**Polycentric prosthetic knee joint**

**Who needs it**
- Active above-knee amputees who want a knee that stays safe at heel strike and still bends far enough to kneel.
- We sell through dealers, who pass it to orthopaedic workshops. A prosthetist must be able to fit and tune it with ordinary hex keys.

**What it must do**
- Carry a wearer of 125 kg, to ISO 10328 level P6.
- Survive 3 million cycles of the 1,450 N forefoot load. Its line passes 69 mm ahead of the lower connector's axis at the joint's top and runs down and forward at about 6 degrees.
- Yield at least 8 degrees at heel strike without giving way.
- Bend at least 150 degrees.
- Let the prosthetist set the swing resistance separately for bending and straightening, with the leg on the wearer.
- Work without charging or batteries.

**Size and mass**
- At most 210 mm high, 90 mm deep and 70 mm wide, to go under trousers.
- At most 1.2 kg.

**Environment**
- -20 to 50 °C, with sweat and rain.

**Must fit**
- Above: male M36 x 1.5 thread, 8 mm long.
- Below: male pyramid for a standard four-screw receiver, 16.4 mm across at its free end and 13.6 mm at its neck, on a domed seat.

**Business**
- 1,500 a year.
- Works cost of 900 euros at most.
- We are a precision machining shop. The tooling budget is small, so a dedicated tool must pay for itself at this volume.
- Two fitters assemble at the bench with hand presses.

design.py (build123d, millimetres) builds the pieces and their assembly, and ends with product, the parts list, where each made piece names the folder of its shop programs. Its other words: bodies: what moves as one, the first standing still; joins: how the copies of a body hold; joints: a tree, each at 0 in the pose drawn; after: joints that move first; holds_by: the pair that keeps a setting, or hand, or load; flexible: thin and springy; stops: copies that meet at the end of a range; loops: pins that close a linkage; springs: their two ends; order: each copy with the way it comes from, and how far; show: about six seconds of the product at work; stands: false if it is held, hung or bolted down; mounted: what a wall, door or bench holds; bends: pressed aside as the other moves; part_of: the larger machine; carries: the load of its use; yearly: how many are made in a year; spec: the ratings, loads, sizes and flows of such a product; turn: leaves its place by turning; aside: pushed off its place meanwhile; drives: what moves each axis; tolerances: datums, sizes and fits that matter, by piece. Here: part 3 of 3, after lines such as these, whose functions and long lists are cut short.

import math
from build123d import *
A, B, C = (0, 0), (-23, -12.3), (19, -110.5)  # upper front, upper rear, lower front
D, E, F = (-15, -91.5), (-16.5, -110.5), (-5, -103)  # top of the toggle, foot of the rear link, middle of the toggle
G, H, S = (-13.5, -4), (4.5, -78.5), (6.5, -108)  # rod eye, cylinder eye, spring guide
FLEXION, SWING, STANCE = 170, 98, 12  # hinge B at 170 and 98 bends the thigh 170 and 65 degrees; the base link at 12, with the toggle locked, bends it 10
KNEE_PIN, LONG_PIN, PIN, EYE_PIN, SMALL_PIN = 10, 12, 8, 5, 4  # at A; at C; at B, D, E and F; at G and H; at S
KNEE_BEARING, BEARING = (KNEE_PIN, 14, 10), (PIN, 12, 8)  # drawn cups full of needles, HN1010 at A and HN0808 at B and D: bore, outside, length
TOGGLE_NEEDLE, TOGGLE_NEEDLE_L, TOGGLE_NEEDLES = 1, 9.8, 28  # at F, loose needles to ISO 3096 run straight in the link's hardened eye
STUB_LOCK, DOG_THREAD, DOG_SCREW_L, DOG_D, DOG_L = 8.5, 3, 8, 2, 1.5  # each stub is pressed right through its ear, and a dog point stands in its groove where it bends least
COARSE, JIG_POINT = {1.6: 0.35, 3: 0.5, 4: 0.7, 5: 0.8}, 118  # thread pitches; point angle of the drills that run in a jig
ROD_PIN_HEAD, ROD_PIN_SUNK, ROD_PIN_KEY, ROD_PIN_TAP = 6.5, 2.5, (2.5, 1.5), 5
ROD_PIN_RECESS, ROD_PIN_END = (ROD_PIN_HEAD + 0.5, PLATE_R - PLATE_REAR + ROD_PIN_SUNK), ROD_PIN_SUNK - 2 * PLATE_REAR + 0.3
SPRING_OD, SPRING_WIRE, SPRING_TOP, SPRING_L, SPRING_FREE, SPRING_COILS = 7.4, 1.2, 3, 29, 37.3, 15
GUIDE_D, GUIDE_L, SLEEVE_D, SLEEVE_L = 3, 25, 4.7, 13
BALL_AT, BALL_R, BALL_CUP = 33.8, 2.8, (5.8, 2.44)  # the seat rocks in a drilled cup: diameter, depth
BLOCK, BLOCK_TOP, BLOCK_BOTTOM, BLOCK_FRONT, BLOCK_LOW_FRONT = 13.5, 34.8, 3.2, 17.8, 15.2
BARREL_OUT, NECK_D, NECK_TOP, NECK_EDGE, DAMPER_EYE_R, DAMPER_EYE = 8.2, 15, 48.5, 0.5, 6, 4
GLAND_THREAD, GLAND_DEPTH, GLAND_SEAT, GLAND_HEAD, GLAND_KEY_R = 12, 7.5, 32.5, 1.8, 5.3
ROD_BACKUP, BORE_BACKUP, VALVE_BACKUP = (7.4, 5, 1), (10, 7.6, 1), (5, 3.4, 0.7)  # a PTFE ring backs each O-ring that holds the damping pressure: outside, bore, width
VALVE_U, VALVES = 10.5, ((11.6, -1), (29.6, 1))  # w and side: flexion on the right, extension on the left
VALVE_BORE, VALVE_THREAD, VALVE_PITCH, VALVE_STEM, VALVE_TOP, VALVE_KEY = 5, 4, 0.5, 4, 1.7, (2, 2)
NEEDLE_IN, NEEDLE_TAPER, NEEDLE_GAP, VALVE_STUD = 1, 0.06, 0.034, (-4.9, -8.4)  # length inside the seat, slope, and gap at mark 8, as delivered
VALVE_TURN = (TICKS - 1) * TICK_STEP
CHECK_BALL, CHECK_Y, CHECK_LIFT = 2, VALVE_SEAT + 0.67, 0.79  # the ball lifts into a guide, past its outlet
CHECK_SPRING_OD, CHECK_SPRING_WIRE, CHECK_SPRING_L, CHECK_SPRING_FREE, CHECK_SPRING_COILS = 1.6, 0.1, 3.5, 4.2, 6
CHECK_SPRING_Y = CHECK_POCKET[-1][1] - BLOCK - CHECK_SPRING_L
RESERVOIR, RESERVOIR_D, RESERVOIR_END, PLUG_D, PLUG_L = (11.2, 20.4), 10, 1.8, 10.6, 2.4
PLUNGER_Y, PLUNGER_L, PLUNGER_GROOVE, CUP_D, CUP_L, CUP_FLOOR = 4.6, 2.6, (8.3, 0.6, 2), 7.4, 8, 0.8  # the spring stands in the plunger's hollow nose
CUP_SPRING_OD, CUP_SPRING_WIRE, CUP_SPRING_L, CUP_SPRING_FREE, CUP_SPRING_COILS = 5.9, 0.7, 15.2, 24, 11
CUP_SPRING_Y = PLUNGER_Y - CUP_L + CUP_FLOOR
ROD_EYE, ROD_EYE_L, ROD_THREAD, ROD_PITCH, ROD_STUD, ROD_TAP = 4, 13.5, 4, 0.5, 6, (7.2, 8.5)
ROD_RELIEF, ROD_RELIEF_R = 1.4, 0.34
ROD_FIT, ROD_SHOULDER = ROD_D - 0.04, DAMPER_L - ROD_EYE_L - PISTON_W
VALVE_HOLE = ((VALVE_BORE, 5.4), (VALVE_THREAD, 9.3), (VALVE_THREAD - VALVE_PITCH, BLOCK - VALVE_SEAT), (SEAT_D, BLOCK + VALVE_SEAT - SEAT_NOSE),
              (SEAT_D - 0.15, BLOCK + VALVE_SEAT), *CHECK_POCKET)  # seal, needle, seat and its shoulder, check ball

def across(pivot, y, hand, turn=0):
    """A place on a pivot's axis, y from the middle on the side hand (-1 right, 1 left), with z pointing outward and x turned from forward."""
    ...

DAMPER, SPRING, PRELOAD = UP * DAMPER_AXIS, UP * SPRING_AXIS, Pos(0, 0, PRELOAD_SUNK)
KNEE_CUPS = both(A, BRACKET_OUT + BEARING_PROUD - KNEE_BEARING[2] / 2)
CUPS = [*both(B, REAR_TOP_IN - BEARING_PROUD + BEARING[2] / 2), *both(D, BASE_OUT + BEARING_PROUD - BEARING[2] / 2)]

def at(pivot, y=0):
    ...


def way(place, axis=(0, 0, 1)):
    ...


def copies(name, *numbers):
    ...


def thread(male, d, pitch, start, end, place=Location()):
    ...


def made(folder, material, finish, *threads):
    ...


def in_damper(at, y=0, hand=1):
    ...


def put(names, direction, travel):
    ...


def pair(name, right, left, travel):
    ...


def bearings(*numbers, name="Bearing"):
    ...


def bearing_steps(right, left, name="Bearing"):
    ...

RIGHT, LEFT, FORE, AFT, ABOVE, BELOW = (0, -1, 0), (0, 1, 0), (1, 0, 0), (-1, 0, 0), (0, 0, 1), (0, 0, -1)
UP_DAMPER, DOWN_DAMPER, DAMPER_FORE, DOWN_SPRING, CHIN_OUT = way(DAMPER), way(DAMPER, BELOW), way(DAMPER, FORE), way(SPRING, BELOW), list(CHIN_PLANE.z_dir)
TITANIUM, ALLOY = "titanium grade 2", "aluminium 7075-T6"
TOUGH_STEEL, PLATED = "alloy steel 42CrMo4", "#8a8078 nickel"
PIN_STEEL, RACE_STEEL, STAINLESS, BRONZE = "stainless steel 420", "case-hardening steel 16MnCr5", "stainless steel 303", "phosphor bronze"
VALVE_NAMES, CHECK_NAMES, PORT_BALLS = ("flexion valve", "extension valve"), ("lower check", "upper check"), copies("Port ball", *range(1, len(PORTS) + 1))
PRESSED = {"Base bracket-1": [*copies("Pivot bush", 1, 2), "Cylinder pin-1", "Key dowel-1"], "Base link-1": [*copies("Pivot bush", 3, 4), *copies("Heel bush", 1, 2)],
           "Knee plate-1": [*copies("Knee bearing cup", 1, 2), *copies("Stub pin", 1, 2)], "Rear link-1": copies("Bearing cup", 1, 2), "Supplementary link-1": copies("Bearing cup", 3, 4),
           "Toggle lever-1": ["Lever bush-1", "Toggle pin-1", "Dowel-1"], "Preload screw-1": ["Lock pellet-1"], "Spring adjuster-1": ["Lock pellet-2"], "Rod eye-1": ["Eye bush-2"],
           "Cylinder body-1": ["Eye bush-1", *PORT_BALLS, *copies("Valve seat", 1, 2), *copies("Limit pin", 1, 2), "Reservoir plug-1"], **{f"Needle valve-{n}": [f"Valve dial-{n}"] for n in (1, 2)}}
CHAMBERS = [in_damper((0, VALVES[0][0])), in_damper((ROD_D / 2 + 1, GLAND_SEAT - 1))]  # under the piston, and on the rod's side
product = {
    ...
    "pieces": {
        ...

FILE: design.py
        "Cylinder pin": made("cylinder_pin", PIN_STEEL, "ground steel"),
        "Rod pin": made("rod_pin", TOUGH_STEEL, "nickel", thread(True, EYE_PIN, COARSE[EYE_PIN], ROD_PIN_END + ROD_PIN_TAP + 1.2, ROD_PIN_END)),
        "Cylinder body": made("cylinder_body", ALLOY, "#a9abae anodised", thread(False, GLAND_THREAD, 1, NECK_TOP, NECK_TOP - GLAND_DEPTH),  # outside only, with the bores plugged
                              *(thread(False, VALVE_THREAD, VALVE_PITCH, -VALVE_HOLE[0][1], -VALVE_HOLE[1][1], across((VALVE_U, w), BLOCK, hand)) for w, hand in VALVES)),
        "Piston rod": made("piston_rod", TOUGH_STEEL, "chrome", thread(True, ROD_THREAD, ROD_PITCH, ROD_SHOULDER + ROD_RELIEF, ROD_SHOULDER + ROD_STUD)),
        "Rod eye": made("rod_eye", TOUGH_STEEL, "nickel", thread(False, ROD_THREAD, ROD_PITCH, -ROD_EYE_L, ROD_TAP[0] - ROD_EYE_L)),
        "Rod guide": made("rod_guide", "brass C360", "brass", thread(True, GLAND_THREAD, 1, NECK_TOP - GLAND_SEAT - GLAND_DEPTH + 1, NECK_TOP - GLAND_SEAT - 1.5)),
        "Needle valve": made("needle_valve", STAINLESS, "blackened steel", thread(True, VALVE_THREAD, VALVE_PITCH, *VALVE_STUD)),
        "Valve dial": made("valve_dial", "stainless steel 304", "stainless steel"),
        "Check spring": made("check_spring", "stainless steel 304", "stainless steel"),
        "Valve seat": made("valve_seat", "brass C360", "brass"),
        "Plunger": made("plunger", "brass C360", "brass"),
        "Reservoir plug": made("reservoir_plug", "brass C360", "brass"),
        "Reservoir spring": made("reservoir_spring", "spring steel", "steel"),
        **{name: made(name.lower().replace(" ", "_"), BRONZE, "bronze") for name in ("Pivot bush", "Heel bush", "Lever bush", "Eye bush", "Knee washer", "Thrust washer")},
        **{f"{name} {half}": {"bought": "full complement drawn cup needle bearing {}, {} x {} x {}, greased".format(code, *size), "material": material, "finish": "bright steel", "grams": grams}
           for name, code, size, masses in (("Knee bearing", "HN1010", KNEE_BEARING, (2.1, 2.5)), ("Bearing", "HN0808", BEARING, (1.4, 1.6)))
           for half, material, grams in zip(("cup", "needles"), ("case-hardened sheet steel", "bearing steel 100Cr6"), masses)},
        "Toggle needles": {"bought": f"full complement of {TOGGLE_NEEDLES} needle rollers {TOGGLE_NEEDLE} x {TOGGLE_NEEDLE_L}, grade G2, gauge -4/-6, ISO 3096, greased", "material": "bearing steel 100Cr6",
                           "finish": "bright steel", "grams": 1.7},
        "Key dowel": {"bought": "hardened dowel pin 4 m6 x 12, stainless C1, ISO 8734", "material": "hardened stainless steel", "finish": "ground steel", "grams": 1.15},
        "Dowel": {"bought": "hardened dowel pin 4 m6 x 16, stainless C1, ISO 8734", "material": "hardened stainless steel", "finish": "ground steel", "grams": 1.55},
        "Limit pin": {"bought": "slotted spring pin 1.5 x 4, stainless, ISO 8752", "material": "stainless spring steel", "finish": "stainless steel", "grams": 0.04},
        "Dog screw": {"bought": "dog point set screw M3 x 8, stainless, ISO 4028", "material": "stainless steel", "finish": "blackened steel", "grams": 0.3,
                      "threads": [thread(True, DOG_THREAD, COARSE[DOG_THREAD], 0, DOG_L - DOG_SCREW_L)]},
        **{f"{name} back-up ring": {"bought": "scarf-cut back-up ring {1:g} x {0:g} x {2:g}, PTFE".format(*size), "material": "PTFE", "finish": "white plastic", "grams": grams, "flexible": True}
           for name, size, grams in (("Bore", BORE_BACKUP, 0.07), ("Rod", ROD_BACKUP, 0.05), ("Valve", VALVE_BACKUP, 0.02))},
        "Piston ring": {"bought": "step-cut piston ring 10 x 8.4 x 2.4, bronze-filled PTFE", "material": "PTFE", "finish": "brown plastic", "grams": 0.17, "flexible": True},
        "Lock pellet": {"bought": "nylon thread locking pellet 2 x 1.5", "material": "PA6", "finish": "white plastic", "grams": 0.01},
        "Cover screw": {"bought": "ISO7380 M3x8", "finish": "stainless steel"}, "Keeper screw": {"bought": "ISO10642 M4x6", "finish": "stainless steel"},
        "Lock screw": {"bought": "ISO4762 M1.6x3", "finish": "stainless steel"}, "Top screw": {"bought": "ISO4762 M5x10", "finish": "stainless steel"},
        "Fill plug": {"bought": "ISO4026 M4x3", "finish": "stainless steel"}, "Fill ball": {"bought": "BALL 3"}, "Check ball": {"bought": "BALL 2"}, "Port ball": {"bought": "BALL 2.5"},
        **{name: {"bought": f"ORING {size}", "material": f"rubber NBR, {shore} Shore A"}
           for name, size, shore in (("Bore seal", "7.5x1.5", 90), ("Rod seal", "4.8x1.5", 90), ("Valve seal", "3.5x1", 90), ("Rod wiper", "4.8x1", 70), ("Plunger seal", "8.2x1", 70))},
    },
    "bodies": {
        "shank": ["Base bracket-1"],
        "base link": ["Base link-1", *PRESSED["Base link-1"]],
        "rear link": ["Rear link-1", "Headed pin-1", "Heel pin-1", *copies("Notched cap", 5, 6), *copies("Lock screw", 5, 6), *bearings(1, 2), *copies("Thrust washer", 1, 2)],
        "knee plate": ["Knee plate-1", "Knee cover-1", "Cover screw-3", "Top connector-1", *copies("Top screw", 1, 2, 3, 4), "Rod pin-1", *bearings(1, 2, name="Knee bearing"),
                       *(f"{name}-{n}" for name in ("Knee washer", "Stub pin", "Stub cap", "Dog screw") for n in (1, 2))],
        "front link": ["Front link-1", "Front link cover-1", "Knee pin-1", "Long pin-1", *(f"{name}-{n}" for name in ("Keeper plate", "Keeper screw", "Notched cap", "Lock screw") for n in range(1, 5))],
        "toggle lever": ["Toggle lever-1", *PRESSED["Toggle lever-1"]],
        "supplementary link": ["Supplementary link-1", *bearings(3, 4), "Toggle needles-1", *copies("Thrust washer", 3, 4)],
        "spring guide": ["Spring guide-1"],
        "spring seat": ["Spring seat-1"],
        "cylinder": ["Cylinder body-1", *PRESSED["Cylinder body-1"], "Rod guide-1", "Bore seal-1", "Bore back-up ring-1", "Rod seal-1", "Rod back-up ring-1", "Rod wiper-1", *copies("Check spring", 1, 2),
                     "Fill ball-1", "Fill plug-1", "Reservoir spring-1"],
        **{name: [f"Needle valve-{n}", f"Valve seal-{n}", f"Valve back-up ring-{n}", f"Valve dial-{n}"] for n, name in enumerate(VALVE_NAMES, 1)},
        **{name: [f"Check ball-{n}"] for n, name in enumerate(CHECK_NAMES, 1)},
        "plunger": ["Plunger-1", "Plunger seal-1"],
        "piston": ["Piston rod-1", *copies("Piston ring", 1, 2), "Rod eye-1", "Eye bush-2"],
    },
    # Thread lock holds the pyramid, adjuster stop, headed and heel pins, stub caps, rod pin, rod eye, rod guide, and the top, dog, keeper, lock and stop cover screws;
    # the screw in the knee cover has a nylon patch instead, as thread lock cracks ABS. Neither is listed as a join
    "joins": [*([name, piece, "press"] for piece, names in PRESSED.items() for name in names), ["Front link cover-1", "Front link-1", "glue"], ["Bracket cover-1", "Base bracket-1", "snap"]],
    # The linkage has two freedoms. "knee flexion" is the angle at hinge B, not the thigh's, and the wearer's thigh moves and holds it.
    # Its range holds with the base link on its stop. Under heel load the toggle lever stays on its stop while the base link yields, and hinge B goes 6.6 degrees below 0
    "joints": [
        {"name": "stance flexion", "type": "hinge", "on": "shank", "moves": "base link", "at": at(C), "axis": RIGHT, "range": [0, STANCE], "after": {"toggle": 0}},
        {"name": "pivot E", "type": "hinge", "on": "base link", "moves": "rear link", "at": at(E), "axis": RIGHT},
        {"name": "knee flexion", "type": "hinge", "on": "rear link", "moves": "knee plate", "at": at(B), "axis": RIGHT, "range": [0, FLEXION], "after": {"stance flexion": 0}, "holds_by": "load"},
        {"name": "pivot C", "type": "hinge", "on": "shank", "moves": "front link", "at": at(C), "axis": RIGHT},
        {"name": "toggle", "type": "hinge", "on": "shank", "moves": "toggle lever", "at": at(C), "axis": RIGHT},
        {"name": "pivot D", "type": "hinge", "on": "rear link", "moves": "supplementary link", "at": at(D), "axis": RIGHT},
        {"name": "pivot H", "type": "hinge", "on": "shank", "moves": "cylinder", "at": at(H), "axis": RIGHT},
        {"name": "damper stroke", "type": "slide", "on": "cylinder", "moves": "piston", "at": list((DAMPER * Pos(0, 0, GLAND_SEAT)).position), "axis": UP_DAMPER},
        {"name": "reservoir", "type": "slide", "on": "cylinder", "moves": "plunger", "at": in_damper(RESERVOIR, PLUNGER_Y), "axis": LEFT, "range": [RESERVOIR_END - PLUNGER_Y, BLOCK - PLUG_L - PLUNGER_Y - PLUNGER_L], "holds_by": "load"},
        *({"name": name, "type": "screw", "pitch": VALVE_PITCH, "on": "cylinder", "moves": name, "at": in_damper((VALVE_U, w), BLOCK, hand), "axis": (0, hand, 0), "range": [-VALVE_TURN, 0],
           "holds_by": [f"Valve seal-{n}", "Cylinder body-1"]} for n, (name, (w, hand)) in enumerate(zip(VALVE_NAMES, VALVES), 1)),
        *({"name": name, "type": "slide", "on": "cylinder", "moves": name, "at": in_damper((VALVE_U, w), CHECK_Y, -hand), "axis": (0, -hand, 0), "range": [0, CHECK_LIFT], "holds_by": "load"}
          for name, (w, hand) in zip(CHECK_NAMES, VALVES)),
        {"name": "pivot S", "type": "hinge", "on": "toggle lever", "moves": "spring guide", "at": at(S), "axis": RIGHT},
        {"name": "spring travel", "type": "slide", "on": "spring guide", "moves": "spring seat", "at": list((SPRING * Pos(0, 0, 4 - GUIDE_L)).position), "axis": way(SPRING)},
    ],
    "loops": [{"between": ["front link", "knee plate"], "at": at(A), "axis": RIGHT}, {"between": ["supplementary link", "toggle lever"], "at": at(F), "axis": RIGHT},
              {"between": ["piston", "knee plate"], "at": at(G), "axis": RIGHT}, {"between": ["spring seat", "shank"], "type": "ball", "at": list((SPRING * Pos(0, 0, -BALL_AT)).position), "axis": RIGHT}],
    # The ranges end on the rubber stops. Past them, the hooks of lever and base link bear on the bracket's ledge under toe load, and the front link's pads on its horns in kneeling
    "stops": [{"joint": "stance flexion", "at": 0, "between": ["Base link-1", "Extension stop-1"]}, {"joint": "stance flexion", "at": STANCE, "between": ["Base link-1", "Base bracket-1"]},
              {"joint": "knee flexion", "at": 0, "between": ["Toggle lever-1", "Extension stop-1"]}, {"joint": "knee flexion", "at": FLEXION, "between": ["Toggle lever-1", "Extension stop-1"]},
              *({"joint": name, "at": end, "between": [f"Valve dial-{n}", f"Limit pin-{n}"]} for n, name in enumerate(VALVE_NAMES, 1) for end in (-VALVE_TURN, 0)),
              *({"joint": name, "at": end, "between": [f"Check ball-{n}", stop]} for n, name in enumerate(CHECK_NAMES, 1) for end, stop in ((0, f"Valve seat-{n}"), (CHECK_LIFT, "Cylinder body-1")))],
    "bends": [["Stance rubber-1", "Base link-1"]],
    "springs": [{"copy": "Extension spring-1", "from": ["spring seat", list((SPRING * Pos(0, 0, -SPRING_TOP - SPRING_L)).position)], "to": ["spring guide", list((SPRING * Pos(0, 0, -SPRING_TOP)).position)]},
                {"copy": "Reservoir spring-1", "from": ["plunger", in_damper(RESERVOIR, CUP_SPRING_Y)], "to": ["cylinder", in_damper(RESERVOIR, CUP_SPRING_Y + CUP_SPRING_L)]},
                *({"copy": f"Check spring-{n}", "from": [name, in_damper((VALVE_U, w), CHECK_SPRING_Y, -hand)], "to": ["cylinder", in_damper((VALVE_U, w), CHECK_SPRING_Y + CHECK_SPRING_L, -hand)]}
                  for n, (name, (w, hand)) in enumerate(zip(CHECK_NAMES, VALVES), 1))],
    "order": [
        {"group": "base link", "steps": [{"put": ["Base link-1"]}, *pair("Pivot bush", [3], [4], 12), *pair("Heel bush", [1], [2], 12)]},
        {"group": "lever", "steps": [{"put": ["Toggle lever-1"]}, put("Lever bush-1", RIGHT, 20), put("Spring guide-1", way(SPRING, AFT), 30), put("Dowel-1", RIGHT, 20)]},
        # The loose needles are laid in grease round a short plug, which the toggle pin later pushes out; the lever's ears then keep them in
        {"group": "supplementary link", "steps": [{"put": ["Supplementary link-1"]}, *bearing_steps(3, 4), put("Toggle needles-1", RIGHT, 12), *pair("Thrust washer", [3], [4], 4)]},
        {"group": "rod guide", "steps": [{"put": ["Rod guide-1"]}, put("Bore back-up ring-1", DOWN_DAMPER, 8), put("Bore seal-1", DOWN_DAMPER, 8),
                                         put("Rod back-up ring-1", DOWN_DAMPER, 12), put("Rod seal-1", DOWN_DAMPER, 10), put("Rod wiper-1", UP_DAMPER, 8)]},
        {"group": "preload screw", "steps": [{"put": ["Preload screw-1"]}, put("Lock pellet-1", FORE, 5)]},
        {"group": "spring adjuster", "steps": [{"put": ["Spring adjuster-1"]}, put("Lock pellet-2", way(SPRING, FORE), 5)]},
        {"group": "rod eye", "steps": [{"put": ["Rod eye-1"]}, put("Eye bush-2", RIGHT, 10)]},
        {"group": "flexion valve", "steps": [{"put": ["Needle valve-1"]}, put("Valve back-up ring-1", LEFT, 14), put("Valve seal-1", LEFT, 12)]},
        {"group": "extension valve", "steps": [{"put": ["Needle valve-2"]}, put("Valve back-up ring-2", RIGHT, 14), put("Valve seal-2", RIGHT, 12)]},
        {"group": "plunger", "steps": [{"put": ["Plunger-1"]}, put("Plunger seal-1", LEFT, 5)]},
        {"group": "piston", "steps": [{"put": ["Piston rod-1"]}, put("Piston ring-1", DOWN_DAMPER, 5), put("Piston ring-2", UP_DAMPER, 5)]},
        {"group": "rear link", "steps": [{"put": ["Rear link-1"]}, *bearing_steps(1, 2), *pair("Thrust washer", [2], [1], 4)]},
        {"group": "damper", "steps": [
            {"put": ["Cylinder body-1"]}, put("Eye bush-1", RIGHT, 15), put(PORT_BALLS, DAMPER_FORE, 8), *pair("Check spring", [1], [2], 24), *pair("Check ball", [1], [2], 20), *pair("Valve seat", [1], [2], 20),
            put("@flexion valve", RIGHT, 15), put("@extension valve", LEFT, 15), put("@piston", UP_DAMPER, 30), put("@rod guide", UP_DAMPER, 40), put("@rod eye", UP_DAMPER, 10),
            # A gauge in the open reservoir holds the plunger at its place while the damper is evacuated, filled and shut; only then is the spring put behind it
            put("@plunger", LEFT, 20), put("Fill ball-1", DOWN_DAMPER, 16), put("Fill plug-1", DOWN_DAMPER, 12), put("Reservoir spring-1", LEFT, 20), put("Reservoir plug-1", LEFT, 8),
            *pair("Limit pin", [1], [2], 6), *pair("Valve dial", [1], [2], 5)]},
        {"group": "knee plate", "steps": [{"put": ["Knee plate-1"]}, *bearing_steps(1, 2, "Knee bearing"), *pair("Knee washer", [1], [2], 4), put("Knee cover-1", CHIN_OUT, 10), put("Cover screw-3", CHIN_OUT, 25)]},
        {"group": "front link", "steps": [{"put": ["Front link-1"]}, put("Front link cover-1", FORE, 15)]},
        {"put": ["Base bracket-1"]}, *pair("Pivot bush", [1], [2], 12), put("Pyramid-1", BELOW, 12), put("Key dowel-1", AFT, 18), put("@preload screw", BELOW, 20),
        {"put": ["Rubber seat-1"], "path": [[0, 0, 11.5], [-30, 0, 0]]},
        put("@damper", UP_DAMPER, 20), put("Cylinder pin-1", RIGHT, 40),
        put("@base link", FORE, 60),
        {"put": ["@lever"], "turn": {"at": at(C), "axis": RIGHT, "angle": 17}, "from": FORE, "travel": 50},
        put("@supplementary link", (-0.66, 0, 0.75), 25),
        {**put("Toggle pin-1", RIGHT, 35), "aside": {name: [0, 0, -1.8] for name in ("Base link-1", *PRESSED["Base link-1"])}},  # the base link is lowered to bare the lever's far ear for the anvil
        put("@front link", FORE, 55), put("Long pin-1", RIGHT, 60),
        put("@knee plate", UP_DAMPER, 50), put("Rod pin-1", RIGHT, 40), put("Knee pin-1", RIGHT, 60),
        put("@rear link", AFT, 40), put(["Headed pin-1", "Heel pin-1"], RIGHT, 50), put(copies("Notched cap", 5, 6), LEFT, 12), put(copies("Lock screw", 5, 6), LEFT, 10),
        *pair("Stub pin", [1], [2], 22), put(copies("Dog screw", 1, 2), ABOVE, 15), *pair("Stub cap", [1], [2], 10),  # each stub is pressed home against an anvil in the rod's slot
        *pair("Keeper plate", [1, 2], [3, 4], 10), *pair("Keeper screw", [1, 2], [3, 4], 10), *pair("Notched cap", [1, 2], [3, 4], 12), *pair("Lock screw", [1, 2], [3, 4], 10),
        put("Stance rubber-1", AFT, 30), *pair("Extension stop", [1], [2], 28), put("Bracket cover-1", FORE, 55), *pair("Stop cover", [1], [2], 10), *pair("Cover screw", [1], [2], 12),
        put("Extension spring-1", DOWN_SPRING, 50), put("Spring seat-1", DOWN_SPRING, 35), put("@spring adjuster", DOWN_SPRING, 20), put("Adjuster stop-1", DOWN_SPRING, 12),
        put("Top connector-1", ABOVE, 10), put(copies("Top screw", 1, 2, 3, 4), ABOVE, 18),
    ],
    "show": [{"move": {"stance flexion": stance, "knee flexion": knee}, "seconds": seconds}
             for stance, knee, seconds in ((4, -4.2, 0.3), (10, -6.6, 0.4), (4, -4.2, 0.4), (0, 0, 0.3), (0, SWING, 0.8), (0, 0, 0.7), (0, FLEXION, 1.7), (0, 0, 1.5))],
    # A drawn cup takes its running play from its seat: JS6 on the sizes as drawn is the bearing maker's R6 or N6
    "tolerances": {**{name: {"general": "ISO 2768-mK", "features": [{"at": list(place.position), "size": "JS6", "ra": 0.8} for place in places]}
                      for name, places in (("Knee plate", KNEE_CUPS), ("Rear link", CUPS[:2]))},
                   "Supplementary link": {"general": "ISO 2768-mK", "features": [{"at": list(CUPS[3].position), "size": "JS6", "ra": 0.8}, {"at": [F[0], 0, F[1]], "size": "H6", "ra": 0.2}]},
                   "together": [["Base bracket", "Pyramid"]]},
    "drives": [],  # the knee is passive: the wearer's thigh moves it
    "carries": [{"on": ["Top connector-1"], "newtons": 1230}],  # a wearer of 125 kg
    "spec": {"size": [80, None, 191], "grams": 960, "mates": [["Top connector-1", "M36x1.5"]], "celsius": [-20, 50],
             "loads": [{"on": "Top connector-1", "newtons": 1450, "way": [0.11, 0, -0.99], "at": [69, 0, 191]}],  # forefoot load in the cyclic test of ISO 10328, level P6
             # In flexion the oil under the piston goes through the flexion valve and lifts the upper check ball; in extension it comes back the other way
             "flows": [{"of": "silicone oil, 100 cSt", "bar": 350, "in": start, "out": end, "open": {name: 0, check: CHECK_LIFT}}
                       for (start, end), name, check in zip((CHAMBERS, CHAMBERS[::-1]), VALVE_NAMES, CHECK_NAMES[::-1])]},
}
